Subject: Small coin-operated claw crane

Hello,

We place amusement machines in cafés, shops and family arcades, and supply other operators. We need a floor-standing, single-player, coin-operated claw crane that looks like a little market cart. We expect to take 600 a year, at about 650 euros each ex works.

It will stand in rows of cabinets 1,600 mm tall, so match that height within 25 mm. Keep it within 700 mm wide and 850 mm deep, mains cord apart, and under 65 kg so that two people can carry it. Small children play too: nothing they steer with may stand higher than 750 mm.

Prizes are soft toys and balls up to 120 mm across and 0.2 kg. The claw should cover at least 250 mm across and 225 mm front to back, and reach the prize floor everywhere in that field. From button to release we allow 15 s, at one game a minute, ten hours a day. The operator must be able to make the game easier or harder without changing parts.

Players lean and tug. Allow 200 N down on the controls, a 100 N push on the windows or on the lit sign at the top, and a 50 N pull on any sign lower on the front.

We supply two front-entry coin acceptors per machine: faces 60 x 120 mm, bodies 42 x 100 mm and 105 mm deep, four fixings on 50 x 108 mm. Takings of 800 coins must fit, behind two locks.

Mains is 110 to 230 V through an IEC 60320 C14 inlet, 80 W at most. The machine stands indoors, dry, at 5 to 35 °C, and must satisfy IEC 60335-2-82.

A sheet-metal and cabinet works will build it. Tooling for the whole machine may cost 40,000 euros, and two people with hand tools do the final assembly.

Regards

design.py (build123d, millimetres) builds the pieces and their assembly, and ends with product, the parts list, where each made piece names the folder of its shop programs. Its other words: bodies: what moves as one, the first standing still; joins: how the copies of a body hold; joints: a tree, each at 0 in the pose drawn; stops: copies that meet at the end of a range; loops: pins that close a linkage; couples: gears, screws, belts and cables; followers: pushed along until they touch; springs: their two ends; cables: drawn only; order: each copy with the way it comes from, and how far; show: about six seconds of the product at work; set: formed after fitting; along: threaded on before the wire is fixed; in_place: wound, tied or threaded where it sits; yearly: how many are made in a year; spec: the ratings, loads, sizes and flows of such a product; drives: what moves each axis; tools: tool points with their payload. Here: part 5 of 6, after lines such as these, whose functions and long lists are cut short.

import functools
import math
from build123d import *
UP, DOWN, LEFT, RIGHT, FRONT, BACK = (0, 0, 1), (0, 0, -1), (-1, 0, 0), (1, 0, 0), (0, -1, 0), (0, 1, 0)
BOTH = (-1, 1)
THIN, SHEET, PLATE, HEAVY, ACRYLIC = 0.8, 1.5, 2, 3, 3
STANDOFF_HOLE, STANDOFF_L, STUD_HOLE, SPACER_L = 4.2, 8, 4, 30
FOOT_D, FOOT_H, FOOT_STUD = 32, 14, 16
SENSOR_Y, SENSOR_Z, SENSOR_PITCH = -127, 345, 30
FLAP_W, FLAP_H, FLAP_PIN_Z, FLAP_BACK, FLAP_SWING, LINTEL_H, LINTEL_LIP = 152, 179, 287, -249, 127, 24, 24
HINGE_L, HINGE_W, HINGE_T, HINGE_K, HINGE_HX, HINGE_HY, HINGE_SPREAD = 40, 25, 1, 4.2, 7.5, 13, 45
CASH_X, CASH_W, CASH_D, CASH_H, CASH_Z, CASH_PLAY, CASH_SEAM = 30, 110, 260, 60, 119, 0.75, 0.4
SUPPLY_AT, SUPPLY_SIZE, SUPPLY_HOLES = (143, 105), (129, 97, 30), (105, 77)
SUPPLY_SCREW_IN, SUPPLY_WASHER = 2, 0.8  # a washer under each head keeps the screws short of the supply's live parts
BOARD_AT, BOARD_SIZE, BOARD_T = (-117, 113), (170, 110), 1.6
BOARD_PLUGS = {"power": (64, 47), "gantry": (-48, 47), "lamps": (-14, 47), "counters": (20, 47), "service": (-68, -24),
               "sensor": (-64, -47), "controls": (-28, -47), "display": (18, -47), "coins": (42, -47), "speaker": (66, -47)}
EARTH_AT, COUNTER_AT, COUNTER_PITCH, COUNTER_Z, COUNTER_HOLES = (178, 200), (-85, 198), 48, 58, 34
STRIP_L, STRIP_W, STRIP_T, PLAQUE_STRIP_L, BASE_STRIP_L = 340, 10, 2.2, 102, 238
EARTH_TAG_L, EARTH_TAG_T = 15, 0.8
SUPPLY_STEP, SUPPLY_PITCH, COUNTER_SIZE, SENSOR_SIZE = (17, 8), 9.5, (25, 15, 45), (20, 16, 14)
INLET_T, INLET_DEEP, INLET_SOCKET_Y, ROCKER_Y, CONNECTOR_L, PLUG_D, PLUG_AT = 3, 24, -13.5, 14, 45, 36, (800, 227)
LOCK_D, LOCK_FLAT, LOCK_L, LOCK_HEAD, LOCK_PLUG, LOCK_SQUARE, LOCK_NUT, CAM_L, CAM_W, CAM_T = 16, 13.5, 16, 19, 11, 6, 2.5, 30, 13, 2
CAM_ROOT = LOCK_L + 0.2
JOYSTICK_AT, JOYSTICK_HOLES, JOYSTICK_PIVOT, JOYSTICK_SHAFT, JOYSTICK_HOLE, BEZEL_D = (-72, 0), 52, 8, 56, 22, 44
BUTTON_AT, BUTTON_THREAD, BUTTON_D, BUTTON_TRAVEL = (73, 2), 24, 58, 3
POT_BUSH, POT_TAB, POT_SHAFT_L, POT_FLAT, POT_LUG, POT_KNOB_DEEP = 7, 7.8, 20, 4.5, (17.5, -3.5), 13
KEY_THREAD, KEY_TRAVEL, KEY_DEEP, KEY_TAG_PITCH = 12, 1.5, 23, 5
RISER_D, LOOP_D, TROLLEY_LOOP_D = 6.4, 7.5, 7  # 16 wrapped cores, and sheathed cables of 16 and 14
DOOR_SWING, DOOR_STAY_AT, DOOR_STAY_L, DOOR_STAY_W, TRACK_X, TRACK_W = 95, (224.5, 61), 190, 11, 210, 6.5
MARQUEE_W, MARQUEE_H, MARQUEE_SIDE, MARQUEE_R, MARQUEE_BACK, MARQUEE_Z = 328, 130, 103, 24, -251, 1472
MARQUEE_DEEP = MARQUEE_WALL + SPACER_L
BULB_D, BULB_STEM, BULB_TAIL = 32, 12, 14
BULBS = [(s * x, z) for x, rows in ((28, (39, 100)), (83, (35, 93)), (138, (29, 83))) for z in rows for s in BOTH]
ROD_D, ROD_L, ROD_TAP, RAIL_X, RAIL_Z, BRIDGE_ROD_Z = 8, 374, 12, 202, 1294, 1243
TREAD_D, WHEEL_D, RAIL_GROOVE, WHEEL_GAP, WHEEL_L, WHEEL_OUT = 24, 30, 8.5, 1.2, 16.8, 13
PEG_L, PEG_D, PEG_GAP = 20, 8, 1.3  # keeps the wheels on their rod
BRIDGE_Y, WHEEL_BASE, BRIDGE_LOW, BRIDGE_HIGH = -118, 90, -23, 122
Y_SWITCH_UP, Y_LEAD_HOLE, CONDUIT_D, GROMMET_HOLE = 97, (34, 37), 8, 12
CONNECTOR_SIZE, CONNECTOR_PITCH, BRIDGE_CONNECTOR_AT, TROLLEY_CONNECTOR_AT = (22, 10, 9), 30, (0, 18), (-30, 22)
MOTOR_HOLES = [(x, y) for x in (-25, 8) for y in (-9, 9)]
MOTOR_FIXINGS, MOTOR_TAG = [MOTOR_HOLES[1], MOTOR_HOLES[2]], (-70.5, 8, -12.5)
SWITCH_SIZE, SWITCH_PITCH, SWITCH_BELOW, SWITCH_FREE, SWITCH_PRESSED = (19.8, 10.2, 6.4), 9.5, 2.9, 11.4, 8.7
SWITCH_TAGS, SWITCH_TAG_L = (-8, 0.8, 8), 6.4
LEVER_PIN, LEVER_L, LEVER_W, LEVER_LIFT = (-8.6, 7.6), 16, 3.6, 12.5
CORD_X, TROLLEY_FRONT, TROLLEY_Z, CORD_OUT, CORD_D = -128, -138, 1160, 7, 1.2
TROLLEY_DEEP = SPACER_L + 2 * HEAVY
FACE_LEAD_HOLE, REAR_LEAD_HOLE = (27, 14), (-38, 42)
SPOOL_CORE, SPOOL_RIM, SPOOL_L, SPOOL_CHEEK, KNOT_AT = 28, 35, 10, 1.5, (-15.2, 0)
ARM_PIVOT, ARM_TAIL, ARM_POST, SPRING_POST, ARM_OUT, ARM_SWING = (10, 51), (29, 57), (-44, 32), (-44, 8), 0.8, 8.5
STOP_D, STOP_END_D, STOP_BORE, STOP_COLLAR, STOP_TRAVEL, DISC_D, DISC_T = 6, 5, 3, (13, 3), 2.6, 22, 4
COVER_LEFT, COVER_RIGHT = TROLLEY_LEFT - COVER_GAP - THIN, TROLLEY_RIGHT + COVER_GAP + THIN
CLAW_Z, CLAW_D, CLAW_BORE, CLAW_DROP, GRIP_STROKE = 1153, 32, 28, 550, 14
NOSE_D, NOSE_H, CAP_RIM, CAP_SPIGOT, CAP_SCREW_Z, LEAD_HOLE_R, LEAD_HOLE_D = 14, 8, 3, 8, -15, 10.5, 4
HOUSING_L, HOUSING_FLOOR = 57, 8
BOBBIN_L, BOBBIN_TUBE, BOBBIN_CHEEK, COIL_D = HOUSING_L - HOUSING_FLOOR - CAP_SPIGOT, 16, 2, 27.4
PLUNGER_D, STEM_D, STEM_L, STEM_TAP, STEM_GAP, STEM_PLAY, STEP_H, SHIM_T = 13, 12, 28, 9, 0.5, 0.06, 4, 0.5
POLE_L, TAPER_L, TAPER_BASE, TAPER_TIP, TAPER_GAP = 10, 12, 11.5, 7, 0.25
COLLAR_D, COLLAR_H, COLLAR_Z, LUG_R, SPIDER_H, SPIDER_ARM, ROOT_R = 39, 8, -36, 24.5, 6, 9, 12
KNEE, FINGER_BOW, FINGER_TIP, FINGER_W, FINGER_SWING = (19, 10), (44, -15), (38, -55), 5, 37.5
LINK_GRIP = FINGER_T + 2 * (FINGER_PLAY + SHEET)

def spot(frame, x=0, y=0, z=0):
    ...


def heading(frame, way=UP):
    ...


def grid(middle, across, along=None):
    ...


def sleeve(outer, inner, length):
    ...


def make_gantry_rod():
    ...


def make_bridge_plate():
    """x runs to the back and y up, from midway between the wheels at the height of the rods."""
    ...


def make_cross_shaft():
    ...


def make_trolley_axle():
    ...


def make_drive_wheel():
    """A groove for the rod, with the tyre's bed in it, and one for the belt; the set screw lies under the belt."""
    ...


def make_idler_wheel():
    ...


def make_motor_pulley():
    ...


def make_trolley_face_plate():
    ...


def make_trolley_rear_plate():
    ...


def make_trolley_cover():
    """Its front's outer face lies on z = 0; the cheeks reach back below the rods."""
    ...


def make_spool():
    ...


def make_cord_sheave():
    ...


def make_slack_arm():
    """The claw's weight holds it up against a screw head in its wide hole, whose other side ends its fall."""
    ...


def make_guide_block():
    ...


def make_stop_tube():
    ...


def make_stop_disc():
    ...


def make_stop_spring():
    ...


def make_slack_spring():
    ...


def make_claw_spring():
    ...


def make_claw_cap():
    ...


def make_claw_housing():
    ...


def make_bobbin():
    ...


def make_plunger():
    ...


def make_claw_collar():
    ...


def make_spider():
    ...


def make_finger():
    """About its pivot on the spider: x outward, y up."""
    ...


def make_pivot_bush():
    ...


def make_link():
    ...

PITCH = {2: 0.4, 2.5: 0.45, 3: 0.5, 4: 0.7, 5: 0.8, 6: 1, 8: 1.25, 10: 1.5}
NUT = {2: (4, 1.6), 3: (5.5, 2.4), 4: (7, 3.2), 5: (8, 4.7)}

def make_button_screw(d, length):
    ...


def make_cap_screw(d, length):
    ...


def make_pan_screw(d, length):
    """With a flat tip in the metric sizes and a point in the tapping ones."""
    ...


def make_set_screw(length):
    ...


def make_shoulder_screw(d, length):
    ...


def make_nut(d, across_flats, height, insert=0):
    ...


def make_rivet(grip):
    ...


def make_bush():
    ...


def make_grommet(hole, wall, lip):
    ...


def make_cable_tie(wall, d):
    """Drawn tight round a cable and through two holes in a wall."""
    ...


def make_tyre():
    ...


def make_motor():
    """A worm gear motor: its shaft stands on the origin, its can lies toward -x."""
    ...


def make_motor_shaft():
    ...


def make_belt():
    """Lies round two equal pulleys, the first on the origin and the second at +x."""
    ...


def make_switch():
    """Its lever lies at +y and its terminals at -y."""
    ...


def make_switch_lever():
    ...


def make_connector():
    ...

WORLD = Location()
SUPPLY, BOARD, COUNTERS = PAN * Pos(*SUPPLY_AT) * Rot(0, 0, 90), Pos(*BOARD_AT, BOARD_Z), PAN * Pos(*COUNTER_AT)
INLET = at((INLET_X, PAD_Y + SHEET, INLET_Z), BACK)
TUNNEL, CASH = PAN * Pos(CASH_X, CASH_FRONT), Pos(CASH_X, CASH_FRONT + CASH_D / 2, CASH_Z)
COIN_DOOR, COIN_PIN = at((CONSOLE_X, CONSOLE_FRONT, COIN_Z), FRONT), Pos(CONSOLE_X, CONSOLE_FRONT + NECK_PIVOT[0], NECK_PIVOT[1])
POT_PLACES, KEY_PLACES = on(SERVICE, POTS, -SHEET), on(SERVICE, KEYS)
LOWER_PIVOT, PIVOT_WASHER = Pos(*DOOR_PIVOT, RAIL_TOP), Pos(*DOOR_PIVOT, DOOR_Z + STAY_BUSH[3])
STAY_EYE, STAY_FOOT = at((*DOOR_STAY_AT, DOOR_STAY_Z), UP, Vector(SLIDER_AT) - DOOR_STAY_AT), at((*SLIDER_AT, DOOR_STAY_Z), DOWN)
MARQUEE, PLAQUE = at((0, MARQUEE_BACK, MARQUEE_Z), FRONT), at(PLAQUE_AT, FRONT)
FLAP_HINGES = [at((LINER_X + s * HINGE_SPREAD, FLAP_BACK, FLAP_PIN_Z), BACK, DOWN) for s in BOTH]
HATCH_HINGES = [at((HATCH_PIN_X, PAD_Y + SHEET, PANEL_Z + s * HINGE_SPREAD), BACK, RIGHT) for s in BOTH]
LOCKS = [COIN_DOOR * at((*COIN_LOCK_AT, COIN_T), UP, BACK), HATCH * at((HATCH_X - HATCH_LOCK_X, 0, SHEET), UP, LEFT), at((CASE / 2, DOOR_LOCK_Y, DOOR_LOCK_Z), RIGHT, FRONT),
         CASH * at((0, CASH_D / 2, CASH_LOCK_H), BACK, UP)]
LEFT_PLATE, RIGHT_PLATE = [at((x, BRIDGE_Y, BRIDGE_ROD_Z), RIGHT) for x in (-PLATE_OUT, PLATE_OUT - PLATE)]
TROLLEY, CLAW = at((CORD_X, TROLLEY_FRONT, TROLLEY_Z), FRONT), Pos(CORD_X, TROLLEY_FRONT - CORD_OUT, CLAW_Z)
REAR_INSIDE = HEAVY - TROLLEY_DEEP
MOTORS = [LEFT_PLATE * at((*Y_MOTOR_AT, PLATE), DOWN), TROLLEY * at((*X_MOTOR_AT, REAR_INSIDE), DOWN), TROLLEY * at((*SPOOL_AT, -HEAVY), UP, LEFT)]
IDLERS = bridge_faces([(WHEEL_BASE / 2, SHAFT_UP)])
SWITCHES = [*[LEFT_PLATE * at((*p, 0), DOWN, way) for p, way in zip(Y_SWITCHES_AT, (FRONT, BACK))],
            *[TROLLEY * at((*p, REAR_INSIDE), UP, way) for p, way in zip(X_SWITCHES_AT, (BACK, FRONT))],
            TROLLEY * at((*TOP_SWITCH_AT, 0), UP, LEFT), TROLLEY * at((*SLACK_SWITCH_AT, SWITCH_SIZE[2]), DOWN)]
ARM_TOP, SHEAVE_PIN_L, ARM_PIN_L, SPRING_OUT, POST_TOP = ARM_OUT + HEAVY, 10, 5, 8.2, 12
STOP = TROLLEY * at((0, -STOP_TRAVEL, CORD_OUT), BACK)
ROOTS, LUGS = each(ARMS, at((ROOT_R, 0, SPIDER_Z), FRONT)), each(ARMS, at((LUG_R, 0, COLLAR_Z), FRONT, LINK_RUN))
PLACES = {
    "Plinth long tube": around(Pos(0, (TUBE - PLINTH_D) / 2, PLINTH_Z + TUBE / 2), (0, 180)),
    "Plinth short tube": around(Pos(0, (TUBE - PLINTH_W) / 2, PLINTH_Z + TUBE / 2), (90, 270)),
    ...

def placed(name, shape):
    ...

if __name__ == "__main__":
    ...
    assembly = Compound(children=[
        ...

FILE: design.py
        *placed("Fixed rod", make_gantry_rod()),  # Fixed rod
        *placed("Fixed rod screw", make_button_screw(4, 10)),  # Fixed rod screw
        *placed("Bridge plate", make_bridge_plate()),  # Bridge plate
        *placed("Bridge rod", make_gantry_rod()),  # Bridge rod
        *placed("Bridge rod screw", make_button_screw(4, 10)),  # Bridge rod screw
        *placed("Cross shaft", make_cross_shaft()),  # Cross shaft
        *placed("Bush", make_bush()),  # Bush
        *placed("Drive wheel", make_drive_wheel()),  # Drive wheel
        *placed("Wheel set screw", make_set_screw(6)),  # Wheel set screw
        *placed("Tyre", make_tyre()),  # Tyre
        *placed("Idler wheel", make_idler_wheel()),  # Idler wheel
        *placed("Idler screw", make_shoulder_screw(6, 20)),  # Idler screw
        *placed("Idler nut", make_nut(5, *NUT[5])),  # Idler nut
        *placed("Keeper peg", sleeve(PEG_D, 3.2, PEG_L)),  # Keeper peg
        *placed("Peg screw", make_button_screw(3, 25)),  # Peg screw
        *placed("Peg nut", make_nut(3, *NUT[3])),  # Peg nut
        *placed("Motor", make_motor()),  # Motor
        *placed("Motor shaft", make_motor_shaft()),  # Motor shaft
        *placed("Motor screw", make_button_screw(3, 6)),  # Motor screw
        *placed("Arm stop screw", make_cap_screw(3, 6)),  # Arm stop screw
        *placed("Motor pulley", make_motor_pulley()),  # Motor pulley
        *placed("Pulley set screw", make_set_screw(6)),  # Pulley set screw
        *placed("Belt", make_belt()),  # Belt
        *placed("Limit switch", make_switch()),  # Limit switch
        *placed("Switch lever", make_switch_lever()),  # Switch lever
        *placed("Switch screw", make_pan_screw(2, 10)),  # Switch screw
        *placed("Bridge grommet", make_grommet(GROMMET_HOLE, PLATE, 1.5)),  # Bridge grommet
        *placed("Trolley grommet", make_grommet(GROMMET_HOLE, HEAVY, 1)),  # Trolley grommet
        *placed("Bridge tie", make_cable_tie(PLATE, LOOP_D)),  # Bridge tie
        *placed("Trolley tie", make_cable_tie(HEAVY, TROLLEY_LOOP_D)),  # Trolley tie
        *placed("Harness connector", make_connector()),  # Harness connector
        *placed("Connector screw", make_pan_screw(2, 5)),  # Connector screw
        *placed("Trolley face plate", make_trolley_face_plate()),  # Trolley face plate
        *placed("Trolley rear plate", make_trolley_rear_plate()),  # Trolley rear plate
        *placed("Trolley spacer", make_nut(3, 5.5, SPACER_L)),  # Trolley spacer
        *placed("Trolley screw", make_button_screw(3, 8)),  # Trolley screw
        *placed("Trolley axle", make_trolley_axle()),  # Trolley axle
        *placed("Trolley cover", make_trolley_cover()),  # Trolley cover
        *placed("Cover spacer", make_nut(3, 5.5, SPACER_L)),  # Cover spacer
        *placed("Cover screw", make_button_screw(3, 8)),  # Cover screw
        *placed("Spool", make_spool()),  # Spool
        *placed("Spool set screw", make_set_screw(10)),  # Spool set screw
        *placed("Cord sheave", make_cord_sheave()),  # Cord sheave
        *placed("Sheave screw", make_shoulder_screw(4, SHEAVE_PIN_L)),  # Sheave screw
        *placed("Slack arm", make_slack_arm()),  # Slack arm
        *placed("Arm screw", make_shoulder_screw(4, ARM_PIN_L)),  # Arm screw
        *placed("Arm washer", sleeve(9, 4.3, ARM_OUT)),  # Arm washer
        *placed("Long spring post", make_pan_screw(2, 16)),  # Long spring post
        *placed("Short spring post", make_pan_screw(2, 10)),  # Short spring post
        *placed("Post nut", make_nut(2, *NUT[2])),  # Post nut
        *placed("Slack spring", make_slack_spring()),  # Slack spring
        *placed("Guide block", make_guide_block()),  # Guide block
        *placed("Block screw", make_button_screw(3, 18)),  # Block screw
        *placed("Stop tube", make_stop_tube()),  # Stop tube
        *placed("Stop disc", make_stop_disc()),  # Stop disc
        *placed("Stop spring", make_stop_spring()),  # Stop spring
        *placed("Claw cap", make_claw_cap()),  # Claw cap
        *placed("Cap screw", make_button_screw(3, 6)),  # Cap screw
        *placed("Claw grommet", sleeve(LEAD_HOLE_D, 3, 14)),  # Claw grommet
        *placed("Claw housing", make_claw_housing()),  # Claw housing
        *placed("Stem bush", sleeve(STEM_D + 2 * STEM_GAP, STEM_D + STEM_PLAY, HOUSING_FLOOR)),  # Stem bush
        *placed("Bobbin", make_bobbin()),  # Bobbin
        *placed("Coil", sleeve(COIL_D, BOBBIN_TUBE, BOBBIN_L - 2 * BOBBIN_CHEEK)),  # Coil
        *placed("Plunger", make_plunger()),  # Plunger
        *placed("Plunger shim", sleeve(TAPER_TIP, 3.2, SHIM_T)),  # Plunger shim
        *placed("Claw spring", make_claw_spring()),  # Claw spring
        *placed("Claw collar", make_claw_collar()),  # Claw collar
        *placed("Collar set screw", make_set_screw(4)),  # Collar set screw
        *placed("Spider", make_spider()),  # Spider
        *placed("Spider screw", make_button_screw(4, 12)),  # Spider screw
        *placed("Finger", make_finger()),  # Finger
        *placed("Pivot bush", make_pivot_bush()),  # Pivot bush
        *placed("Link", make_link()),  # Link
        *placed("Root rivet", make_rivet(SPIDER_ARM)),  # Root rivet
        *placed("Link rivet", make_rivet(LINK_GRIP)),  # Link rivet
    ])


# ---- The product

STEEL, DC01, SOFT_STEEL, STAINLESS, ACETAL = "mild steel S235", "steel DC01", "free-cutting steel 11SMnPb30", "stainless steel 304", "acetal (POM)"
BLACK, ZINC, BRIGHT, RED, WHITE, BLACK_PLASTIC = "black paint", "zinc steel", "stainless steel", "#ee1620 plastic", "white plastic", "black plastic"
WORM_MOTOR = "self-locking worm gear motor 24 V 0.25 A, 100 rpm, rated 0.18 N m, stall torque 0.6 N m, with 6 mm D-shaft"
MICROSWITCH = "lever microswitch 5 A, case 20 x 10, sprung, with solder tags"
MAINS_INLET = "IEC C14 inlet 250 V with two-pole rocker switch and fuse T2A"
CAM_LOCK = "cam lock 16 x 16, keyed alike"
CASH_CAM_LOCK = "cam lock 16 x 16, keyed alike to a second key"
BUTT_HINGE = "butt hinge 40 x 25 x 1, steel, plain holes"
JOYSTICK_UNIT = "self-centring arcade joystick with four microswitches, 5 V"
DOME_BUTTON = "lit dome push button 58 with spring and microswitch, LED 12 V"
LED_STRIP = "LED strip 24 V 3 W, 340 long, self-adhesive"
CABLE_TIE = "nylon cable tie, 2.5 wide, its tail cut off"
HEX_SPACER = "brass hexagon spacer M3 x 30, tapped at both ends"
BLIND_RIVET = "dome-head blind rivet 3.2 x 6, zinc-plated steel, for a grip up to 3"
SUNK_RIVET_NUT = "blind rivet nut M4, countersunk head, sheet 2-4, steel"
POTENTIOMETER = "rotary potentiometer 16 mm, 10k linear, D shaft 20, M7"
PUSH_BUTTON = "panel push button 12 mm, momentary, raised, 2 A"
HARNESS_CONNECTOR = "keyed 16-way harness connector, plug and socket, 3 A, with screw flanges"

BRIDGE_RANGE = [WHEEL_D / 2 - ROD_L / 2 - BRIDGE_Y + WHEEL_BASE / 2, ROD_L / 2 - WHEEL_D / 2 - BRIDGE_Y - WHEEL_BASE / 2]
TROLLEY_RANGE = [-ROD_L / 2 - CORD_X - COVER_LEFT, ROD_L / 2 - CORD_X - COVER_RIGHT]
HOIST_RANGE = [CLAW_Z - TROLLEY_Z + DISC_T, CLAW_DROP]
CORD_R = (SPOOL_CORE + CORD_D) / 2
CORD_PER_DEGREE = math.radians(CORD_R)
SWITCH_NAMES = ["front switch", "rear switch", "left switch", "right switch", "top switch", "slack switch"]
SWITCH_STRIKERS = ["Rail hanger-2", "Rail hanger-3", "Bridge plate-1", "Bridge plate-2", "Stop tube-1", "Slack arm-1"]
DOORS = ["coin door", "hatch", "side door", "cash box"]
LOCK_NAMES, LOCK_CAMS = ["coin lock", "hatch lock", "door lock", "cash lock"], ["Coin lock cam", "Hatch lock cam", "Door lock cam", "Cash lock cam"]
LOCK_BARRELS, LOCK_PLUGS = [[(f"Lock {part}", k) for k in (1, 2, 3)] + [(f"Cash lock {part}", 1)] for part in ("barrel", "plug")]
KNOB_NAMES, KEY_NAMES = ["grip knob", "volume knob"], ["menu key", "set key"]
CLAWS = (1, 2, 3)
STRIPE_COPIES = ["Awning gable-1", "White stripe-1", "Red stripe-1", "Middle stripe-1", "Red stripe-2", "White stripe-2", "Awning gable-2", *["Middle stripe-1"] * 4]
WIRE = 1.2
POWER, SIGNAL = ("red plastic", "black plastic"), ("yellow plastic", "black plastic")
BULB_CHAIN = sorted(BULBS, key=lambda bulb: math.atan2(bulb[0], bulb[1] - MARQUEE_H / 2))
BULB_BACK = MARQUEE_DEEP + ACRYLIC - BULB_TAIL


def made(folder, material, finish):
    return {"folder": folder, "material": material, "finish": finish}


def bought(name, material, finish, grams, threads=()):
    return {"bought": name, "material": material, "finish": finish, "grams": grams, "threads": list(threads)}


def thread(d, start, along_z, pitch=None, male=False):
    return {"male": male, "d": d, "pitch": pitch or PITCH[d], "from": list(start), "to": [*start[:2], start[2] + along_z]}


SPACER_THREADS = [thread(3, (0, 0, 0), 8), thread(3, (0, 0, SPACER_L), -8)]


def copies(*names):
    """A name gives all its copies; (name, numbers...) gives those."""
    chosen = [(n, *range(1, len(PLACES[n]) + 1)) if isinstance(n, str) else n for n in names]
    return [f"{name}-{k}" for name, *numbers in chosen for k in numbers]


def place_of(copy):
    name, number = copy.rsplit("-", 1)
    return PLACES[name][int(number) - 1]


def joined(how, names, to):
    """Joins each copy to one other, or to the next of as many others."""
    first, second = copies(names), copies(to)
    return [[a, second[k * len(second) // len(first)], how] for k, a in enumerate(first)]


def joint(name, kind, parent, place, way=UP, span=None, moves=None, **more):
    return {"name": name, "type": kind, "on": parent, "moves": moves or name, "at": spot(place), "axis": heading(place, way), **({"range": span} if span else {}), **more}


def fit(travel, *names):
    """Steps in which the copies come in along their own axes, name by name."""
    steps = []
    for name in names:
        ways = {}
        for copy in copies(name):
            ways.setdefault(heading(place_of(copy)), []).append(copy)
        steps += [{"put": group, "from": way, "travel": travel} for way, group in ways.items()]
    return steps


def put(way, travel, *names):
    """Steps in which the copies come from one side, name by name."""
    return [{"put": copies(name), "from": way, "travel": travel} for name in names]


def unit(way, travel, *names):
    """One step for the parts of a bought unit."""
    return {"put": copies(*names), "from": way, "travel": travel}


def group(name, *steps, path):
    return [{"group": name, "steps": list(steps)}, {"put": ["@" + name], "path": path}]


def reach(name, *moves, first=16):
    """A step inside the cabinet: first along the copies' own axis, then out by the moves."""
    axis = Vector(heading(place_of(copies(name)[0])))
    return {"put": copies(name), "path": [tuple(axis * first), *moves]}


def lock_steps(k, *moves):
    return [unit(heading(LOCKS[k - 1]), 30, LOCK_BARRELS[k - 1], LOCK_PLUGS[k - 1]), reach(("Lock nut", k), *moves, first=20), reach(LOCK_CAMS[k - 1], *moves, first=-16),
            reach(("Cam screw", k), *moves)]


def hinge_steps(first, *fasteners):
    return [unit(BACK, 10, ("Fixed leaf", first, first + 1), ("Moving leaf", first, first + 1)), *fit(10, *fasteners)]


def switch_steps(way, *numbers):
    return [unit(way, 15, ("Limit switch", *numbers), ("Switch lever", *numbers)), *fit(14, ("Switch screw", *[2 * k - n for k in numbers for n in (1, 0)]))]


def via(body, frame, *rows):
    """Points of a cable's way, each row a point and a direction in the frame."""
    return [[body, spot(frame, *point), heading(frame, Vector(way).normalized())] for point, way in rows]


def cable(d, finish, *legs):
    return {"d": d, "finish": finish, "through": [point for leg in legs for point in leg]}


def wrap(body, centre, radius, angles, sense=1):
    """The cord's way round a sheave."""
    turns = [math.radians(a) for a in angles]
    return via(body, TROLLEY, *[((centre[0] + radius * math.cos(a), centre[1] + radius * math.sin(a), CORD_OUT), (-sense * math.sin(a), sense * math.cos(a), 0)) for a in turns])


def coils(top, radius, pitch, turns):
    """Points down a coiled lead, four to a turn."""
    angles = [k * math.pi / 2 for k in range(4 * turns)]
    rise = pitch / (2 * math.pi)
    return [((top[0] + radius * math.cos(a), top[1] + radius * math.sin(a), top[2] - rise * a), (-radius * math.sin(a), radius * math.cos(a), -rise)) for a in angles]


def from_plug(name, aside=0):
    x, y = BOARD_PLUGS[name]
    return via("frame", BOARD, ((x + aside, y, BOARD_T + 6), UP))


def from_supply(terminal):
    """The supply's terminals count from the live: live, neutral, earth, minus twice, plus twice."""
    return via("frame", SUPPLY, ((SUPPLY_SIZE[0] / 2 - 2, (terminal - 3) * SUPPLY_PITCH, SUPPLY_STEP[1] + 5), RIGHT))


def into(leg):
    """The same way, run backward."""
    return [[body, point, tuple(-v + 0 for v in way)] for body, point, way in leg[::-1]]


def terminals(body, frame, middle, way, half):
    """Where a pair of wires ends: midway between two terminals, and the step from there to one of them."""
    return via(body, frame, (middle, way))[0], Vector(heading(frame, half))


def pair(finishes, *legs, to, d=WIRE):
    """Two wires side by side, which fan out to their terminals."""
    (body, point, way), half = to
    wires = [[[body, spot(Pos(Vector(point) + half * s)), way]] for s in BOTH]
    side, last = half.normalized() * d / 2, Vector(way)
    for body, point, way in reversed([p for leg in legs for p in leg]):
        side -= (last + way) * (side.dot(Vector(way)) / (1 + last.dot(Vector(way))))
        last = Vector(way)
        for wire, s in zip(wires, BOTH):
            wire.insert(0, [body, spot(Pos(Vector(point) + side * s)), way])
    return [cable(d, finish, wire) for finish, wire in zip(finishes, wires)]


def motor_tags(body, k):
    return terminals(body, MOTORS[k], (MOTOR_TAG[0], 0, MOTOR_TAG[2]), RIGHT, (0, MOTOR_TAG[1], 0))


def switch_tags(body, k):
    common, normally_open, _ = SWITCH_TAGS
    return terminals(body, SWITCHES[k], ((common + normally_open) / 2, -SWITCH_BELOW - SWITCH_TAG_L, SWITCH_SIZE[2] / 2), BACK, ((normally_open - common) / 2, 0, 0))


def strip_pads(name, k, end=-1):
    length = {"Base light": BASE_STRIP_L, "Plaque light": PLAQUE_STRIP_L}.get(name, STRIP_L)
    return terminals("frame", PLACES[name][k], (end * (length / 2 - 3), 0, 1.2), (-end, 0, 0), (0, 3, 0))


def from_strip(name, k, end=-1):
    return into([strip_pads(name, k, end)[0]])


def bulb_tags(bulb, source):
    return terminals("frame", MARQUEE, (*bulb, BULB_BACK), UP, Vector(UP).cross(Vector(bulb) - source).normalized() * 2)


def from_bridge(aside):
    """Out of the top of the bridge's connector."""
    x, y = BRIDGE_CONNECTOR_AT
    return via("bridge", LEFT_PLATE, ((x + aside, y + CONNECTOR_SIZE[1] / 2, -4), BACK))


def from_trolley(k):
    """The seven pairs leave the top of the trolley's connector side by side, and pass its grommet in a ring."""
    (x, y), angle = TROLLEY_CONNECTOR_AT, 2 * math.pi * k / 7
    ring = (REAR_LEAD_HOLE[0] + 2.2 * math.cos(angle), REAR_LEAD_HOLE[1] + 2.2 * math.sin(angle))
    return via("trolley", TROLLEY, ((x + 8 - 2.7 * k, y + CONNECTOR_SIZE[1] / 2, -TROLLEY_DEEP - 7), BACK), ((*ring, REAR_INSIDE - 1), UP))


def at_eye(body, point, aside=0):
    """Where a wire or rope enters the barrel of a crimped eye."""
    return via(body, point, ((-EARTH_TAG_L, aside, 2.7), RIGHT))


def fixed(*rows):
    return via("frame", WORLD, *rows)


def to_console(lane, x):
    """Up behind the prize bin, over the cash tunnel and the ramp, and up the console's back; the leads lie in lanes, one above the other."""
    return fixed(((-70, 72, 280 + 6 * lane), (1, 0, 1)), ((x, -20, 345 + 4 * lane), (0, -4, 1)), ((x, -200, 382), FRONT), ((x, -247, 425), UP))


product = {
    "name": "Coin-operated mini claw crane",
    "yearly": 600,
    # Every screw of the gantry and the claw, and each lock's cam screw, goes in with medium threadlocker
    "pieces": {
        "Plinth long tube": made("plinth_long_tube", STEEL, BLACK),
        "Plinth short tube": made("plinth_short_tube", STEEL, BLACK),
        "Foot arm": made("foot_arm", STEEL, BLACK),
        "Foot boss": made("foot_boss", STEEL, BLACK),
        "Foot": bought("levelling foot, fixed base M10 x 16, base 32, 150 kg", "pa6 on a steel stud", "black plastic", 24, [thread(10, (0, 0, 0), -FOOT_STUD, male=True)]),
        "Floor pan": made("floor_pan", DC01, BLACK),
        "Leg": made("leg", STEEL, BLACK),
        "Top bar": made("top_bar", STEEL, BLACK),
        "Power supply": bought("enclosed power supply 110-230 V to 24 V 108 W, 4.5 A, 129 x 97 x 30", "aluminium", "aluminium", 340, [thread(3, (*p, 0), SUPPLY_SCREW_IN) for p in grid((0, 0), *SUPPLY_HOLES)]),
        "Supply washer": bought("large washer ISO7093 M3, 9 x 0.8, zinc steel", "mild steel", "zinc steel", 0.35),
        "Supply screw": {"bought": "ISO7380 M3x4"},
        "Board standoff": {"bought": "STANDOFF M3x8"},
        "Main board": made("main_board", "FR4", "green plastic"),
        "Board screw": {"bought": "ISO7380 M3x6"},
        "Speaker": bought("loudspeaker 16 ohm 3 W, square frame 66", "steel", "blackened steel", 130),
        "Speaker screw": {"bought": "TAPPING 2.9x6.5"},
        "Counter bracket": made("counter_bracket", DC01, ZINC),
        "Bracket screw": {"bought": "TAPPING 2.9x6.5"},
        "Counter": bought("electromechanical counter 12 V 1 W, seven digits, M3 brass inserts", "abs", "black plastic", 30, [thread(3, (s * COUNTER_HOLES / 2, 0, 0), 3) for s in BOTH]),
        "Counter screw": {"bought": "ISO7380 M3x5"},
        "Earth stud": {"bought": "STUD M4x12"},
        "Earth tag": bought("crimp ring terminal M4 with toothed eye, for two earth wires of 0.75 mm2", "tinned copper", "tin", 1),
        "Earth nut": {"bought": "ISO4032 M4"},
        "Base light": bought("LED strip 24 V 2 W, 238 long, self-adhesive", "copper on polyimide", "white plastic", 4),
        "Base shell": made("base_shell", "HDPE", RED),
        "Cart wheel": made("cart_wheel", "ABS", BLACK_PLASTIC),
        "Hub screw": {"bought": "ISO7380 M8x45", "finish": BRIGHT},
        "Hub washer": {"bought": "ISO7089 M8"},
        "Hub nut": bought("blind rivet nut M8, flat head, sheet 3-5.5, steel", "zinc steel", "zinc steel", 7.31, [thread(8, (0, 0, -11), -8)]),
        "Prize liner": made("prize_liner", DC01, BLACK),
        "Liner side": made("liner_side", DC01, BLACK),
        "Liner screw": {"bought": "TAPPING 2.9x6.5"},
        "Lintel": made("lintel", DC01, BLACK),
        "Prize flap": made("prize_flap", "acrylic", "#2a2426 plastic"),
        "Fixed leaf": bought(BUTT_HINGE, "zinc steel", "zinc steel", 6.3),
        "Moving leaf": bought(BUTT_HINGE, "zinc steel", "zinc steel", 4.5),
        "Fixed leaf screw": {"bought": "ISO7380 M3x6"},
        "Fixed leaf nut": {"bought": "ISO4032 M3"},
        "Hatch rivet": {**bought(BLIND_RIVET, "mild steel", "zinc steel", 0.62), "set": True},
        "Flap screw": {"bought": "ISO7380 M3x8"},
        "Flap nut": {"bought": "ISO4032 M3"},
        "Prize sensor": bought("reflective infrared sensor 5 V 20 mA, reach 200, M3 brass inserts", "abs", "black plastic", 10, [thread(3, (s * SENSOR_PITCH / 2, 0, 0), 3) for s in BOTH]),
        "Sensor screw": {"bought": "ISO7380 M3x5"},
        "Coin ramp": made("coin_ramp", DC01, ZINC),
        "Ramp leg": made("ramp_leg", DC01, ZINC),
        "Ramp screw": {"bought": "TAPPING 2.9x6.5"},
        "Cash box": made("cash_box", DC01, ZINC),
        "Cash shelf": made("cash_shelf", DC01, ZINC),
        "Cash cover": made("cash_cover", DC01, ZINC),
        "Cash cover rivet": {**bought(BLIND_RIVET, "mild steel", "zinc steel", 0.62), "set": True},
        "Shelf screw": {"bought": "TAPPING 2.9x6.5"},
        "Mains cover": made("mains_cover", "ABS V0", "light grey plastic"),
        "Mains cover screw": {"bought": "TAPPING 2.9x6.5"},
        "Rear panel": made("rear_panel", DC01, BLACK),
        "Panel screw": bought("security screw M4 x 16, button head, pin in hexagon socket", "stainless steel", "stainless steel", 1.8, [thread(4, (0, 0, 0), -16, male=True)]),
        "Panel nut": bought(SUNK_RIVET_NUT, "zinc steel", "zinc steel", 1.35, [thread(4, (0, 0, -7), -5)]),
        "Rear hatch": made("rear_hatch", DC01, BLACK),
        "Mains inlet": bought(MAINS_INLET, "pa6", "black plastic", 28),
        "Mains rocker": bought(MAINS_INLET, "pc", "red plastic", 1.5),
        "Inlet screw": {"bought": "ISO10642 M3x8"},
        "Inlet nut": {"bought": "ISO4032 M3"},
        "Cord connector": bought("IEC C13 connector of the mains cord, 10 A 250 V", "pvc", "black plastic", 30),
        "Mains plug": bought("earthed mains plug CEE 7/7, 16 A 250 V", "pvc", "black plastic", 45),
        "Lock barrel": bought(CAM_LOCK, "zinc die-cast", "chrome", 11.6, [thread(LOCK_D, (0, 0, 0), -LOCK_L, 1, male=True)]),
        "Lock plug": bought(CAM_LOCK, "zinc die-cast", "chrome", 10, [thread(4, (0, 0, 0.1 - CAM_ROOT - CAM_T), 7.5)]),
        "Cash lock barrel": bought(CASH_CAM_LOCK, "zinc die-cast", "chrome", 11.6, [thread(LOCK_D, (0, 0, 0), -LOCK_L, 1, male=True)]),
        "Cash lock plug": bought(CASH_CAM_LOCK, "zinc die-cast", "chrome", 10, [thread(4, (0, 0, 0.1 - CAM_ROOT - CAM_T), 7.5)]),
        "Lock nut": bought("panel nut M16 x 1", "zinc steel", "zinc steel", 2.2, [thread(LOCK_D, (0, 0, 0), LOCK_NUT, 1)]),
        "Coin lock cam": bought("lock cam 30, offset 6", "zinc steel", "zinc steel", 7.7),
        "Hatch lock cam": bought("lock cam 30, offset 11", "zinc steel", "zinc steel", 8.4),
        "Door lock cam": bought("lock cam 30, straight", "zinc steel", "zinc steel", 6.7),
        "Cash lock cam": bought("lock cam 30, straight", "zinc steel", "zinc steel", 6.7),
        "Cam screw": {"bought": "ISO7380 M4x6"},
        "Coin door": made("coin_door", DC01, "chrome"),
        "Coin face": made("coin_face", "acrylic", BLACK_PLASTIC),
        "Coin face screw": {"bought": "ISO7380 M3x6", "finish": BRIGHT},
        "Coin acceptor": bought("front-entry electronic coin acceptor 12 V 60 mA, face 60 x 120, coins 18 to 25", "abs, with a zinc face", "chrome", 290),
        "Acceptor screw": bought("square-neck bolt M3 x 16, plain round head 7, for coin acceptors", "steel", "chrome", 1.3, [thread(3, (0, 0, -2), -14, male=True)]),
        "Acceptor nut": {"bought": "ISO10511 M3"},
        "Door neck": made("door_neck", DC01, ZINC),
        "Neck stud": {"bought": "STUD M4x12"},
        "Neck nut": {"bought": "ISO4032 M4"},
        "Door yoke": made("door_yoke", DC01, ZINC),
        "Yoke screw": {"bought": "ISO10642 M3x6"},
        "Check stud": {"bought": "STUD M4x12"},
        "Check screw": {"bought": "ISO7380 M4x10"},
        "Check rope eye": bought("swaged eye M4 of a wire rope lanyard 1.5, 245 between its eyes, 600 N", "stainless steel", "stainless steel", 1),
        "Check nut": {"bought": "ISO4032 M4"},
        "Neck pin": {"bought": "ISO4762 M4x60"},
        "Neck pin nut": {"bought": "ISO10511 M4"},
        "Control plate": made("control_plate", DC01, ZINC),
        "Control face": made("control_face", "acrylic", BLACK_PLASTIC),
        "Control screw": bought("security screw M4 x 20, button head, pin in hexagon socket", "stainless steel", "stainless steel", 2.2, [thread(4, (0, 0, 0), -20, male=True)]),
        "Control nut": bought(SUNK_RIVET_NUT, "zinc steel", "zinc steel", 1.35, [thread(4, (0, 0, -7), -5)]),
        "Joystick standoff": {"bought": "STANDOFF M3x8"},
        "Display standoff": {"bought": "STANDOFF M2.5x10"},
        "Display window": made("display_window", "acrylic", "clear"),
        "Joystick base": bought(JOYSTICK_UNIT, "pa6", "black plastic", 70),
        "Joystick lever": bought(JOYSTICK_UNIT, "steel", "chrome", 30, [thread(6, (0, 0, JOYSTICK_SHAFT), 10, male=True)]),
        "Joystick knob": bought("clear oval joystick knob 30, M6", "acrylic", "#d9c8f2 plastic", 22, [thread(6, (0, 0, 0), 12)]),
        "Joystick bezel": made("joystick_bezel", "acrylic", "clear"),
        "Joystick screw": {"bought": "ISO7380 M3x6"},
        "Display": bought("graphic LCD module 128 x 64 with I2C board, 75 x 53, 5 V", "glass on FR4", "#bfe8dc plastic", 38),
        "Display screw": {"bought": "ISO7045 M2.5x6"},
        "Button body": bought(DOME_BUTTON, "pc", "white plastic", 26, [thread(BUTTON_THREAD, (0, 0, 0), -24, 2, male=True)]),
        "Button dome": bought(DOME_BUTTON, "pc", "white plastic", 10),
        "Button nut": bought("plastic panel nut M24 x 2", "pa6", "black plastic", 2, [thread(BUTTON_THREAD, (0, 0, 0), 6, 2)]),
        "Service bracket": made("service_bracket", DC01, ZINC),
        "Service stud": {"bought": "STUD M4x12"},
        "Service nut": {"bought": "ISO10511 M4"},
        "Potentiometer": bought(POTENTIOMETER, "zinc steel", "zinc steel", 6.5, [thread(POT_BUSH, (0, 0, 1), 6, 0.75, male=True)]),
        "Potentiometer shaft": bought(POTENTIOMETER, "aluminium", "aluminium", 1.6),
        "Potentiometer nut": bought("panel nut M7 x 0.75", "nickel brass", "nickel", 0.8, [thread(POT_BUSH, (0, 0, 0), 2, 0.75)]),
        "Service knob": bought("plain push-on knob 15 x 16 for a D shaft of 6", "abs", "black plastic", 1.9),
        "Service key body": bought(PUSH_BUTTON, "stainless steel 304", "stainless steel", 5, [thread(KEY_THREAD, (0, 0, 0), -12, 0.75, male=True)]),
        "Service key button": bought(PUSH_BUTTON, "stainless steel 304", "stainless steel", 0.8),
        "Service key nut": bought("panel nut M12 x 0.75", "nickel brass", "nickel", 1.1, [thread(KEY_THREAD, (0, 0, 0), 3, 0.75)]),
        "Floor tray": made("floor_tray", DC01, BLACK),
        "Corner plate": made("corner_plate", STEEL, BLACK),
        "Case sleeve": bought("compression limiter M6, outside 8, 3.5 long", "zinc steel", "zinc steel", 0.5),
        "Case bolt": {"bought": "ISO7380 M6x12"},
        "Rear right post": made("rear_right_post", "aluminium 6063-T6", BLACK),
        "Rear left post": made("rear_left_post", "aluminium 6063-T6", BLACK),
        "Front left post": made("front_left_post", "aluminium 6063-T6", BLACK),
        "Front right post": made("front_right_post", "aluminium 6063-T6", BLACK),
        "Lower post screw": {"bought": "ISO7380 M8x20"},
        "Upper post screw": {"bought": "ISO7380 M8x16"},
        "Tall gasket": made("tall_gasket", "rubber EPDM", "black rubber"),
        "Short gasket": made("short_gasket", "rubber EPDM", "black rubber"),
        "Sill gasket": made("sill_gasket", "rubber EPDM", "black rubber"),
        "Glass pane": bought("toughened glass 401 x 967 x 4", "glass", "clear", 3880),
        "Mirror": bought("safety-backed mirror glass 401 x 967 x 4", "glass", "chrome", 3880),
        "Low pane": bought("toughened glass 401 x 369 x 4", "glass", "clear", 1480),
        "Deck": made("deck", DC01, "#e6b91e paint"),
        "Lower guard": made("lower_guard", "acrylic", "clear"),
        "Upper guard": made("upper_guard", "acrylic", "clear"),
        "Guard screw": {"bought": "TAPPING 2.9x9.5"},
        "Guard bolt": {"bought": "ISO7380 M4x12", "finish": BRIGHT},
        "Guard nut": {"bought": "ISO4032 M4"},
        "Middle rail": made("middle_rail", DC01, BLACK),
        "Rail screw": {"bought": "TAPPING 2.9x6.5"},
        "Lower pivot stud": {"bought": "STUD M4x15"},
        "Lower pivot bush": made("door_stay_bush", "brass C360", "brass"),
        "Lower pivot nut": {"bought": "ISO10511 M4"},
        "Upper pivot pin": made("upper_pivot_pin", SOFT_STEEL, ZINC),
        "Upper pivot screw": {"bought": "ISO7380 M4x10"},
        "Pivot washer": {"bought": "ISO7089 M4"},
        "Side door": made("side_door", DC01, BLACK),
        "Door pane": made("door_pane", "acrylic", "clear"),
        "Pane retainer": made("pane_retainer", DC01, BLACK),
        "Pane stud": {"bought": "STUD M3x12", "finish": BLACK},
        "Pane nut": {"bought": "ISO10511 M3"},
        "Door stay": made("door_stay", DC01, BLACK),
        "Door stay bush": made("door_stay_bush", "brass C360", "brass"),
        "Door stay slider": made("door_stay_slider", "brass C360", "brass"),
        "Door stay stud": {"bought": "STUD M4x15"},
        "Door stay washer": {"bought": "ISO7089 M4"},
        "Door stay nut": {"bought": "ISO10511 M4"},
        "Door keeper": made("door_keeper", DC01, BLACK),
        "Keeper screw": {"bought": "TAPPING 2.9x6.5"},
        "Roof tray": made("roof_tray", DC01, BLACK),
        "Post socket": bought(HARNESS_CONNECTOR, "pa6", "white plastic", 4),
        "Lamp connector": bought("keyed 2-way connector, plug and socket, 5 A, with screw flanges", "pa6", "white plastic", 3),
        "Socket screw": {"bought": "TAPPING 2.2x6.5"},
        "Harness clip": bought("nylon P-clip 7.5 mm, 8 wide, M3, black", "pa6", "black plastic", 0.55),
        "Clip screw": {"bought": "TAPPING 2.9x6.5"},
        "Duct grommet": bought("thin-walled rubber grommet, bore 8, groove 10 x 7.5", "rubber", "black rubber", 0.35),
        "Lead grommet": bought("thin-walled rubber grommet, bore 8, groove 10 x 1.5", "rubber", "black rubber", 0.15),
        "Ceiling light": bought(LED_STRIP, "copper on polyimide", "white plastic", 6),
        "Awning light": bought(LED_STRIP, "copper on polyimide", "white plastic", 6),
        "Awning bearer": made("awning_bearer", "aluminium 6063-T6", "#ee1620 paint"),
        "Awning cleat": made("awning_cleat", DC01, BLACK),
        "Cleat screw": {"bought": "TAPPING 2.9x6.5"},
        "Awning screw": {"bought": "ISO7380 M4x16"},
        "Awning gable": made("awning_gable", "HDPE", RED),
        "White stripe": made("awning_stripe", "HDPE", WHITE),
        "Red stripe": made("awning_stripe", "HDPE", RED),
        "Middle stripe": made("awning_middle", "HDPE", WHITE),
        "Rivet nut": bought("blind rivet nut M4, flat head, sheet 0.5-3, steel", "zinc steel", "zinc steel", 1.38, [thread(4, (0, 0, -5.5), -4.5)]),
        "Stripe screw": {"bought": "ISO7380 M4x16"},
        "Marquee stay": made("marquee_stay", DC01, BLACK),
        "Stay screw": {"bought": "ISO7380 M4x16"},
        "Stay bolt": {"bought": "ISO7380 M4x10"},
        "Stay nut": {"bought": "ISO4032 M4"},
        "Marquee box": made("marquee_box", "ABS", BLACK_PLASTIC),
        "Marquee face": made("marquee_face", "acrylic", BLACK_PLASTIC),
        "Marquee bulb": bought("LED fairground bulb 24 V 0.3 W, dome 32, stem M12 x 1", "pc", "#ffe6a0 plastic", 6, [thread(BULB_STEM, (0, 0, 0), -BULB_TAIL, 1, male=True)]),
        "Bulb nut": bought("plastic panel nut M12 x 1", "pa6", "black plastic", 0.5, [thread(BULB_STEM, (0, 0, 0), 5, 1)]),
        "Sign spacer": bought(HEX_SPACER, "brass", "brass", 5.9, SPACER_THREADS),
        "Sign back screw": {"bought": "ISO7380 M3x6"},
        "Sign face screw": {"bought": "ISO7380 M3x8", "finish": BRIGHT},
        "Plaque box": made("plaque_box", DC01, BLACK),
        "Plaque light": bought("LED strip 24 V 1 W, 102 long, self-adhesive", "copper on polyimide", "white plastic", 2),
        "Plaque face": made("plaque_face", "acrylic", BLACK_PLASTIC),
        "Plaque emblem": made("plaque_emblem", "acrylic", WHITE),
        "Plaque strap": made("plaque_strap", DC01, BLACK),
        "Strap stud": {"bought": "STUD M4x12"},
        "Strap nut": {"bought": "ISO4032 M4"},
        "Plaque buffer": bought("rubber stop buffer 15 x 20, one steel stud M4 x 10", "rubber on a steel stud", "black rubber", 6, [thread(4, (0, 0, 0), -10, male=True)]),
        "Buffer nut": {"bought": "ISO4032 M4"},
        "Rail hanger": made("rail_hanger", DC01, BLACK),
        "Hanger stud": {"bought": "STUD M4x12"},
        "Hanger nut": {"bought": "ISO10511 M4"},
        "Fixed rod": made("gantry_rod", STAINLESS, BRIGHT),
        "Fixed rod screw": {"bought": "ISO7380 M4x10"},
        "Bridge plate": made("bridge_plate", DC01, BLACK),
        "Bridge rod": made("gantry_rod", STAINLESS, BRIGHT),
        "Bridge rod screw": {"bought": "ISO7380 M4x10"},
        "Cross shaft": made("cross_shaft", STAINLESS, BRIGHT),
        "Bush": bought("flanged plain bush 6 x 8 x 4, flange 12, plastic", "filled pa6 with solid lubricant", "dark grey plastic", 0.22),
        "Drive wheel": made("drive_wheel", ACETAL, WHITE),
        "Wheel set screw": {"bought": "ISO4026 M3x6"},
        "Tyre": bought("polyurethane O-ring 18 x 3, 70 Shore A", "polyurethane rubber", "black rubber", 0.55),
        "Idler wheel": made("idler_wheel", ACETAL, WHITE),
        "Idler screw": bought("shoulder screw 6 x 20, M5, ISO 7379, 12.9", "alloy steel 12.9", "blackened steel", 8, [thread(5, (0, 0, 0), -9.5, male=True)]),
        "Idler nut": {"bought": "ISO4032 M5"},
        "Keeper peg": bought("round spacer M3 x 20, bore 3.2, outside 8, nylon", "pa6", "white plastic", 1),
        "Peg screw": {"bought": "ISO7380 M3x25"},
        "Peg nut": {"bought": "ISO4032 M3"},
        "Motor": bought(WORM_MOTOR, "zinc alloy", "zinc alloy", 147, [thread(3, (*p, 0), -5) for p in MOTOR_HOLES]),
        "Motor shaft": bought(WORM_MOTOR, "steel", "steel", 8.6),
        "Motor screw": {"bought": "ISO7380 M3x6"},
        "Arm stop screw": {"bought": "ISO4762 M3x6"},
        "Motor pulley": made("motor_pulley", ACETAL, WHITE),
        "Pulley set screw": {"bought": "ISO4026 M3x6"},
        "Belt": bought("round drive belt 3 mm, endless, 220 long", "polyurethane rubber", "orange rubber", 1.9),
        "Limit switch": bought(MICROSWITCH, "pbt", "black plastic", 1.6),
        "Switch lever": bought(MICROSWITCH, "stainless steel 301", "stainless steel", 0.15),
        "Switch screw": {"bought": "ISO7045 M2x10"},
        "Bridge grommet": bought("open rubber grommet, bore 8, groove 12 x 2", "rubber", "black rubber", 0.6),
        "Trolley grommet": bought("open rubber grommet, bore 8, groove 12 x 3", "rubber", "black rubber", 0.7),
        "Bridge tie": bought(CABLE_TIE, "pa66", "white plastic", 0.15),
        "Trolley tie": bought(CABLE_TIE, "pa66", "white plastic", 0.15),
        "Harness connector": bought(HARNESS_CONNECTOR, "pa6", "white plastic", 4),
        "Connector screw": {"bought": "ISO7045 M2x5"},
        "Trolley face plate": made("trolley_face_plate", DC01, BLACK),
        "Trolley rear plate": made("trolley_rear_plate", DC01, BLACK),
        "Trolley spacer": bought(HEX_SPACER, "brass", "brass", 5.9, SPACER_THREADS),
        "Trolley screw": {"bought": "ISO7380 M3x8"},
        "Trolley axle": made("trolley_axle", STAINLESS, BRIGHT),
        "Trolley cover": made("trolley_cover", DC01, BLACK),
        "Cover spacer": bought(HEX_SPACER, "brass", "brass", 5.9, SPACER_THREADS),
        "Cover screw": {"bought": "ISO7380 M3x8"},
        "Spool": made("spool", ACETAL, WHITE),
        "Spool set screw": {"bought": "ISO4026 M3x10"},
        "Cord sheave": made("cord_sheave", ACETAL, WHITE),
        "Sheave screw": bought("shoulder screw 4 x 10, M3 x 3", "stainless steel", "stainless steel", 2, [thread(3, (0, 0, 0), -3, male=True)]),
        "Slack arm": made("slack_arm", DC01, ZINC),
        "Arm screw": bought("shoulder screw 4 x 5, M3 x 3", "stainless steel", "stainless steel", 1.5, [thread(3, (0, 0, 0), -3, male=True)]),
        "Arm washer": {"bought": "NYLON M4"},
        "Long spring post": {"bought": "ISO7045 M2x16"},
        "Short spring post": {"bought": "ISO7045 M2x10"},
        "Post nut": {"bought": "ISO4032 M2"},
        "Slack spring": made("slack_spring", "spring steel", "steel"),
        "Guide block": made("guide_block", ACETAL, WHITE),
        "Block screw": {"bought": "ISO7380 M3x18"},
        "Stop tube": made("stop_tube", "brass C360", "brass"),
        "Stop disc": made("stop_disc", "brass C360", "brass"),
        "Stop spring": made("stop_spring", "spring steel", "steel"),
        "Claw cap": made("claw_cap", SOFT_STEEL, "chrome"),
        "Cap screw": {"bought": "ISO7380 M3x6", "finish": BRIGHT},
        "Claw grommet": bought("rubber sleeve grommet, bore 3, outside 4, 14 long", "rubber", "black rubber", 0.1),
        "Claw housing": made("claw_housing", SOFT_STEEL, "chrome"),
        "Stem bush": bought("thin-walled plain bush 12 x 13 x 8, plastic, for 150 C", "filled pps with solid lubricant", "dark grey plastic", 0.22),
        "Bobbin": made("bobbin", "phenolic laminate", "brown plastic"),
        "Coil": bought("electromagnet coil 24 V 24 W with thermal cut-out 110 C, winding of 1400 turns of magnet wire 0.3, 24 ohm", "copper", "copper", 62),
        "Plunger": made("plunger", SOFT_STEEL, "nickel"),
        "Plunger shim": {"bought": "NYLON M3"},
        "Claw spring": made("claw_spring", "spring steel", "steel"),
        "Claw collar": made("claw_collar", SOFT_STEEL, "chrome"),
        "Collar set screw": {"bought": "ISO4026 M3x4"},
        "Spider": made("spider", SOFT_STEEL, "chrome"),
        "Spider screw": {"bought": "ISO7380 M4x12", "finish": BRIGHT},
        "Finger": made("finger", STAINLESS, BRIGHT),
        "Pivot bush": made("pivot_bush", STAINLESS, BRIGHT),
        "Link": made("link", STAINLESS, BRIGHT),
        "Root rivet": {"bought": "RIVET 3x9"},
        "Link rivet": {"bought": "RIVET 3x6.3"},
    },
    "bodies": {
        "frame": copies("Floor pan"),
        "prize flap": copies("Prize flap", ("Moving leaf", 1, 2), "Flap screw", "Flap nut"),
        "hatch": copies("Rear hatch", ("Moving leaf", 3, 4), ("Hatch rivet", 5, 6, 7, 8), ("Lock barrel", 2), ("Lock nut", 2), ("Earth stud", 3), ("Earth tag", 3), ("Earth nut", 3)),
        "coin door": copies("Coin door", "Coin face", "Coin face screw", "Coin acceptor", "Acceptor screw", "Acceptor nut", "Door neck", "Neck stud", "Neck nut", ("Lock barrel", 1), ("Lock nut", 1),
                            ("Earth stud", 6), ("Earth tag", 6), ("Earth nut", 6), "Check stud", ("Check rope eye", 1), ("Check nut", 1)),
        "side door": copies("Side door", "Door pane", "Pane retainer", "Pane stud", "Pane nut", ("Lock barrel", 3), ("Lock nut", 3), "Door stay bush", ("Door stay stud", 1),
                            ("Door stay washer", 1), ("Door stay nut", 1)),

        "door stay": copies("Door stay", "Door stay slider", ("Door stay stud", 2), ("Door stay washer", 2), ("Door stay nut", 2)),
        "cash box": copies("Cash box", "Cash lock barrel", ("Lock nut", 4)),
        **{name: copies(plug, cam, ("Cam screw", k)) for k, (name, plug, cam) in enumerate(zip(LOCK_NAMES, LOCK_PLUGS, LOCK_CAMS), 1)},
        "rocker": copies("Mains rocker"),
        "joystick": copies("Joystick lever", "Joystick knob"),
        "button": copies("Button dome"),
        **{name: copies(("Potentiometer shaft", k), ("Service knob", k)) for k, name in enumerate(KNOB_NAMES, 1)},
        **{name: copies(("Service key button", k)) for k, name in enumerate(KEY_NAMES, 1)},
        "bridge": copies("Bridge plate", "Bridge rod", "Bridge rod screw", "Idler screw", "Idler nut", ("Bush", 1, 2), ("Keeper peg", 1, 2), ("Peg screw", 1, 2), ("Motor", 1),
                         ("Motor screw", 1, 2), ("Belt", 1), ("Limit switch", 1, 2), ("Switch screw", 1, 2, 3, 4), "Bridge grommet", ("Harness connector", 1), ("Connector screw", 1, 2),
                         "Peg nut", "Bridge tie"),
        "cross shaft": copies("Cross shaft", ("Drive wheel", 1, 2), ("Wheel set screw", 1, 2), ("Tyre", 1, 2)),
        "left idler": copies(("Idler wheel", 1)),
        "right idler": copies(("Idler wheel", 2)),
        "bridge motor": copies(("Motor shaft", 1), ("Motor pulley", 1), ("Pulley set screw", 1)),
        "trolley": copies("Trolley face plate", "Trolley rear plate", "Trolley spacer", "Trolley screw", "Trolley cover", "Cover spacer", "Cover screw", ("Bush", 3, 4, 5, 6),
                          ("Keeper peg", 3, 4), ("Peg screw", 3, 4), ("Motor", 2, 3), ("Motor screw", 3, 4, 5), "Arm stop screw", ("Belt", 2), ("Limit switch", 3, 4, 5, 6),
                          ("Switch screw", *range(5, 13)), "Trolley grommet", "Trolley tie", ("Sheave screw", 1), "Arm screw", "Arm washer", "Long spring post", ("Post nut", 1),
                          "Slack spring", "Guide block", "Block screw", "Stop spring", ("Harness connector", 2), ("Connector screw", 3, 4)),
        "free axle": copies(("Trolley axle", 1), ("Drive wheel", 3, 5), ("Wheel set screw", 3, 5), ("Tyre", 3, 5)),
        "driven axle": copies(("Trolley axle", 2), ("Drive wheel", 4, 6), ("Wheel set screw", 4, 6), ("Tyre", 4, 6)),
        "trolley motor": copies(("Motor shaft", 2), ("Motor pulley", 2), ("Pulley set screw", 2)),
        "spool": copies(("Motor shaft", 3), "Spool", "Spool set screw"),
        "top sheave": copies(("Cord sheave", 1)),
        "slack arm": copies("Slack arm", ("Sheave screw", 2), "Short spring post", ("Post nut", 2)),
        "slack sheave": copies(("Cord sheave", 2)),
        "top stop": copies("Stop tube", "Stop disc"),
        **{name: copies(("Switch lever", k)) for k, name in enumerate(SWITCH_NAMES, 1)},
        "claw": copies("Claw cap", "Cap screw", "Claw grommet", "Claw housing", "Stem bush", "Bobbin", "Coil", "Claw spring", "Claw collar", "Collar set screw"),
        "plunger": copies("Plunger", "Plunger shim", "Spider", "Spider screw", "Root rivet", ("Pivot bush", *CLAWS)),
        **{f"finger {k}": copies(("Finger", k)) for k in CLAWS},
        **{f"link {k}": copies(("Link", 2 * k - 1, 2 * k), ("Link rivet", 2 * k - 1, 2 * k), ("Pivot bush", 3 + k, 6 + k)) for k in CLAWS},
    },
    "joins": [
        *[[a, b, "weld"] for a in copies("Plinth long tube") for b in copies("Plinth short tube", "Floor pan")],
        *joined("weld", "Plinth short tube", "Floor pan"),
        *joined("weld", ("Foot arm", 1, 3), ("Plinth long tube", 1)),
        *joined("weld", ("Foot arm", 2, 4), ("Plinth long tube", 2)),
        *joined("weld", ("Foot arm", 1, 2), ("Plinth short tube", 2)),
        *joined("weld", ("Foot arm", 3, 4), ("Plinth short tube", 1)),
        *joined("weld", "Foot boss", "Foot arm"),
        *joined("weld", "Leg", "Floor pan"),
        *joined("weld", "Leg", "Top bar"),
        *joined("weld", "Corner plate", "Floor tray"),  # a fillet all round, which along the bands runs into their bend
        *joined("weld", "Liner side", "Prize liner"),
        *joined("weld", "Lintel", "Prize liner"),
        *joined("weld", "Lintel", "Liner side"),
        *joined("weld", "Plaque strap", "Plaque box"),
        *joined("weld", "Ramp leg", "Coin ramp"),
        # Studs and standoffs are self-clinching: the sheet flows into their undercut
        *joined("press", "Board standoff", "Floor pan"),
        *[[a, b, "press"] for a, b in zip(copies("Earth stud"), copies("Floor pan", "Rear panel", "Rear hatch", "Floor pan", "Floor tray", "Coin door", "Control plate"))],
        *joined("press", "Joystick standoff", "Control plate"),
        *joined("press", "Display standoff", "Control plate"),
        *joined("press", "Neck stud", "Coin door"),
        *joined("press", "Check stud", "Coin door"),
        *joined("press", "Hanger stud", "Roof tray"),
        *joined("press", "Strap stud", "Plaque strap"),
        *joined("press", "Service stud", "Control plate"),
        *joined("press", "Pane stud", "Side door"),
        *joined("press", ("Door stay stud", 1), "Side door"),
        *joined("press", ("Door stay stud", 2), "Door stay"),
        *joined("press", "Lower pivot stud", "Middle rail"),
        *[[nut, STRIPE_COPIES[k // 2], "crimp"] for k, nut in enumerate(copies("Rivet nut"))],
        *[[nut, "Base shell-1", "crimp"] for nut in copies("Hub nut", "Panel nut", "Control nut")],
        *joined("press", "Service knob", "Potentiometer shaft"),
        *joined("press", "Claw grommet", "Claw cap"),
        *joined("press", "Cord connector", "Mains inlet"),  # plugged in, and held by its contacts
        *joined("tie", "Bridge tie", ("Bridge plate", 1)),
        *joined("tie", "Trolley tie", "Trolley rear plate"),
        *joined("press", ("Bush", 1, 2), "Bridge plate"),  # the bushes are sold oversize and drawn as fitted
        *joined("press", ("Bush", 3, 4), "Trolley face plate"),
        *joined("press", ("Bush", 5, 6), "Trolley rear plate"),
        *joined("press", "Stem bush", "Claw housing"),
        *joined("glue", "Stop disc", "Stop tube"),
        *joined("glue", "Display window", "Control plate"),
        *joined("glue", "Plunger shim", "Plunger"),
        *joined("glue", "Base light", "Floor pan"),
        *joined("glue", "Ceiling light", "Roof tray"),
        *joined("glue", "Awning light", "Roof tray"),
        *joined("glue", "Plaque light", "Plaque box"),
        *joined("glue", "Plaque emblem", "Plaque face"),
        *joined("glue", "Joystick bezel", "Control face"),
        *joined("glue", ("Tall gasket", 1, 6), "Front left post"),
        *joined("glue", ("Tall gasket", 4, 5), "Rear left post"),
        *[[a, b, "glue"] for a, b in zip(copies(("Tall gasket", 2, 3), "Short gasket"), copies("Front right post", "Rear right post") * 2)],
        *joined("glue", "Sill gasket", "Floor tray"),
        *[[a, b, "rests"] for a, b in zip(copies(("Glass pane", 1), "Mirror", ("Glass pane", 2), "Low pane"), copies("Sill gasket"))],
        *joined("rests", "Deck", "Floor tray"),
        *joined("linked", "Coil", "Bobbin"),
    ],
    "joints": [
        joint("bridge", "slide", "frame", PLACES["Fixed rod"][0], UP, BRIDGE_RANGE),
        joint("cross shaft", "hinge", "bridge", PLACES["Cross shaft"][0]),
        joint("left idler", "hinge", "bridge", IDLERS[0]),
        joint("right idler", "hinge", "bridge", IDLERS[1]),
        joint("bridge motor", "hinge", "bridge", MOTORS[0], DOWN),
        joint("trolley", "slide", "bridge", PLACES["Bridge rod"][0], UP, TROLLEY_RANGE),
        joint("free axle", "hinge", "trolley", PLACES["Trolley axle"][0]),
        joint("driven axle", "hinge", "trolley", PLACES["Trolley axle"][1]),
        joint("trolley motor", "hinge", "trolley", MOTORS[1], DOWN),
        joint("spool", "hinge", "trolley", MOTORS[2], UP, [round(v / CORD_PER_DEGREE, 1) for v in HOIST_RANGE]),
        joint("top sheave", "hinge", "trolley", PLACES["Cord sheave"][0]),
        joint("slack arm", "hinge", "trolley", PLACES["Arm screw"][0], UP, [0, ARM_SWING], holds_by="load"),
        joint("slack sheave", "hinge", "slack arm", PLACES["Cord sheave"][1]),
        joint("top stop", "slide", "trolley", STOP, UP, [0, STOP_TRAVEL]),
        *[joint(name, "hinge", "trolley" if k > 1 else "bridge", SWITCHES[k] * Pos(*LEVER_PIN, SWITCH_SIZE[2] / 2), DOWN, [0, 10.5]) for k, name in enumerate(SWITCH_NAMES)],
        joint("hoist", "cord", "trolley", STOP, DOWN, HOIST_RANGE, moves="claw"),
        joint("grip", "slide", "claw", PLACES["Plunger"][0], UP, [0, GRIP_STROKE], moves="plunger"),
        *[joint(f"finger {k}", "hinge", "plunger", ROOTS[k - 1], UP, [-FINGER_SWING, 0]) for k in CLAWS],
        *[joint(f"link {k}", "hinge", "claw", LUGS[k - 1]) for k in CLAWS],
        joint("prize flap", "hinge", "frame", FLAP_HINGES[0] * Pos(0, 0, HINGE_K / 2), FRONT, [0, FLAP_SWING], holds_by="hand"),
        joint("hatch", "hinge", "frame", HATCH_HINGES[0] * Pos(0, 0, HINGE_K / 2), FRONT, [0, 170], after={"hatch lock": 90}),
        joint("coin door", "hinge", "frame", COIN_PIN, RIGHT, [0, 67], after={"coin lock": 90}, holds_by=["Coin lock cam-1", "Base shell-1"]),  # its check rope comes taut just short of the end
        joint("side door", "hinge", "frame", LOWER_PIVOT, UP, [0, DOOR_SWING], after={"door lock": 90}),
        joint("door stay", "hinge", "side door", STAY_EYE),
        joint("cash box", "slide", "frame", CASH, BACK, [0, CASH_D], after={"hatch lock": 90, "hatch": 120, "cash lock": 90}, comes_out=True),
        *[joint(name, "hinge", door, lock, UP, [0, 90]) for name, door, lock in zip(LOCK_NAMES, DOORS, LOCKS)],
        joint("rocker", "hinge", "frame", INLET * Pos(0, ROCKER_Y, INLET_T - 1), BACK, [0, 18]),
        *[joint(name, "hinge", "frame", place, DOWN, [-150, 150]) for name, place in zip(KNOB_NAMES, POT_PLACES)],
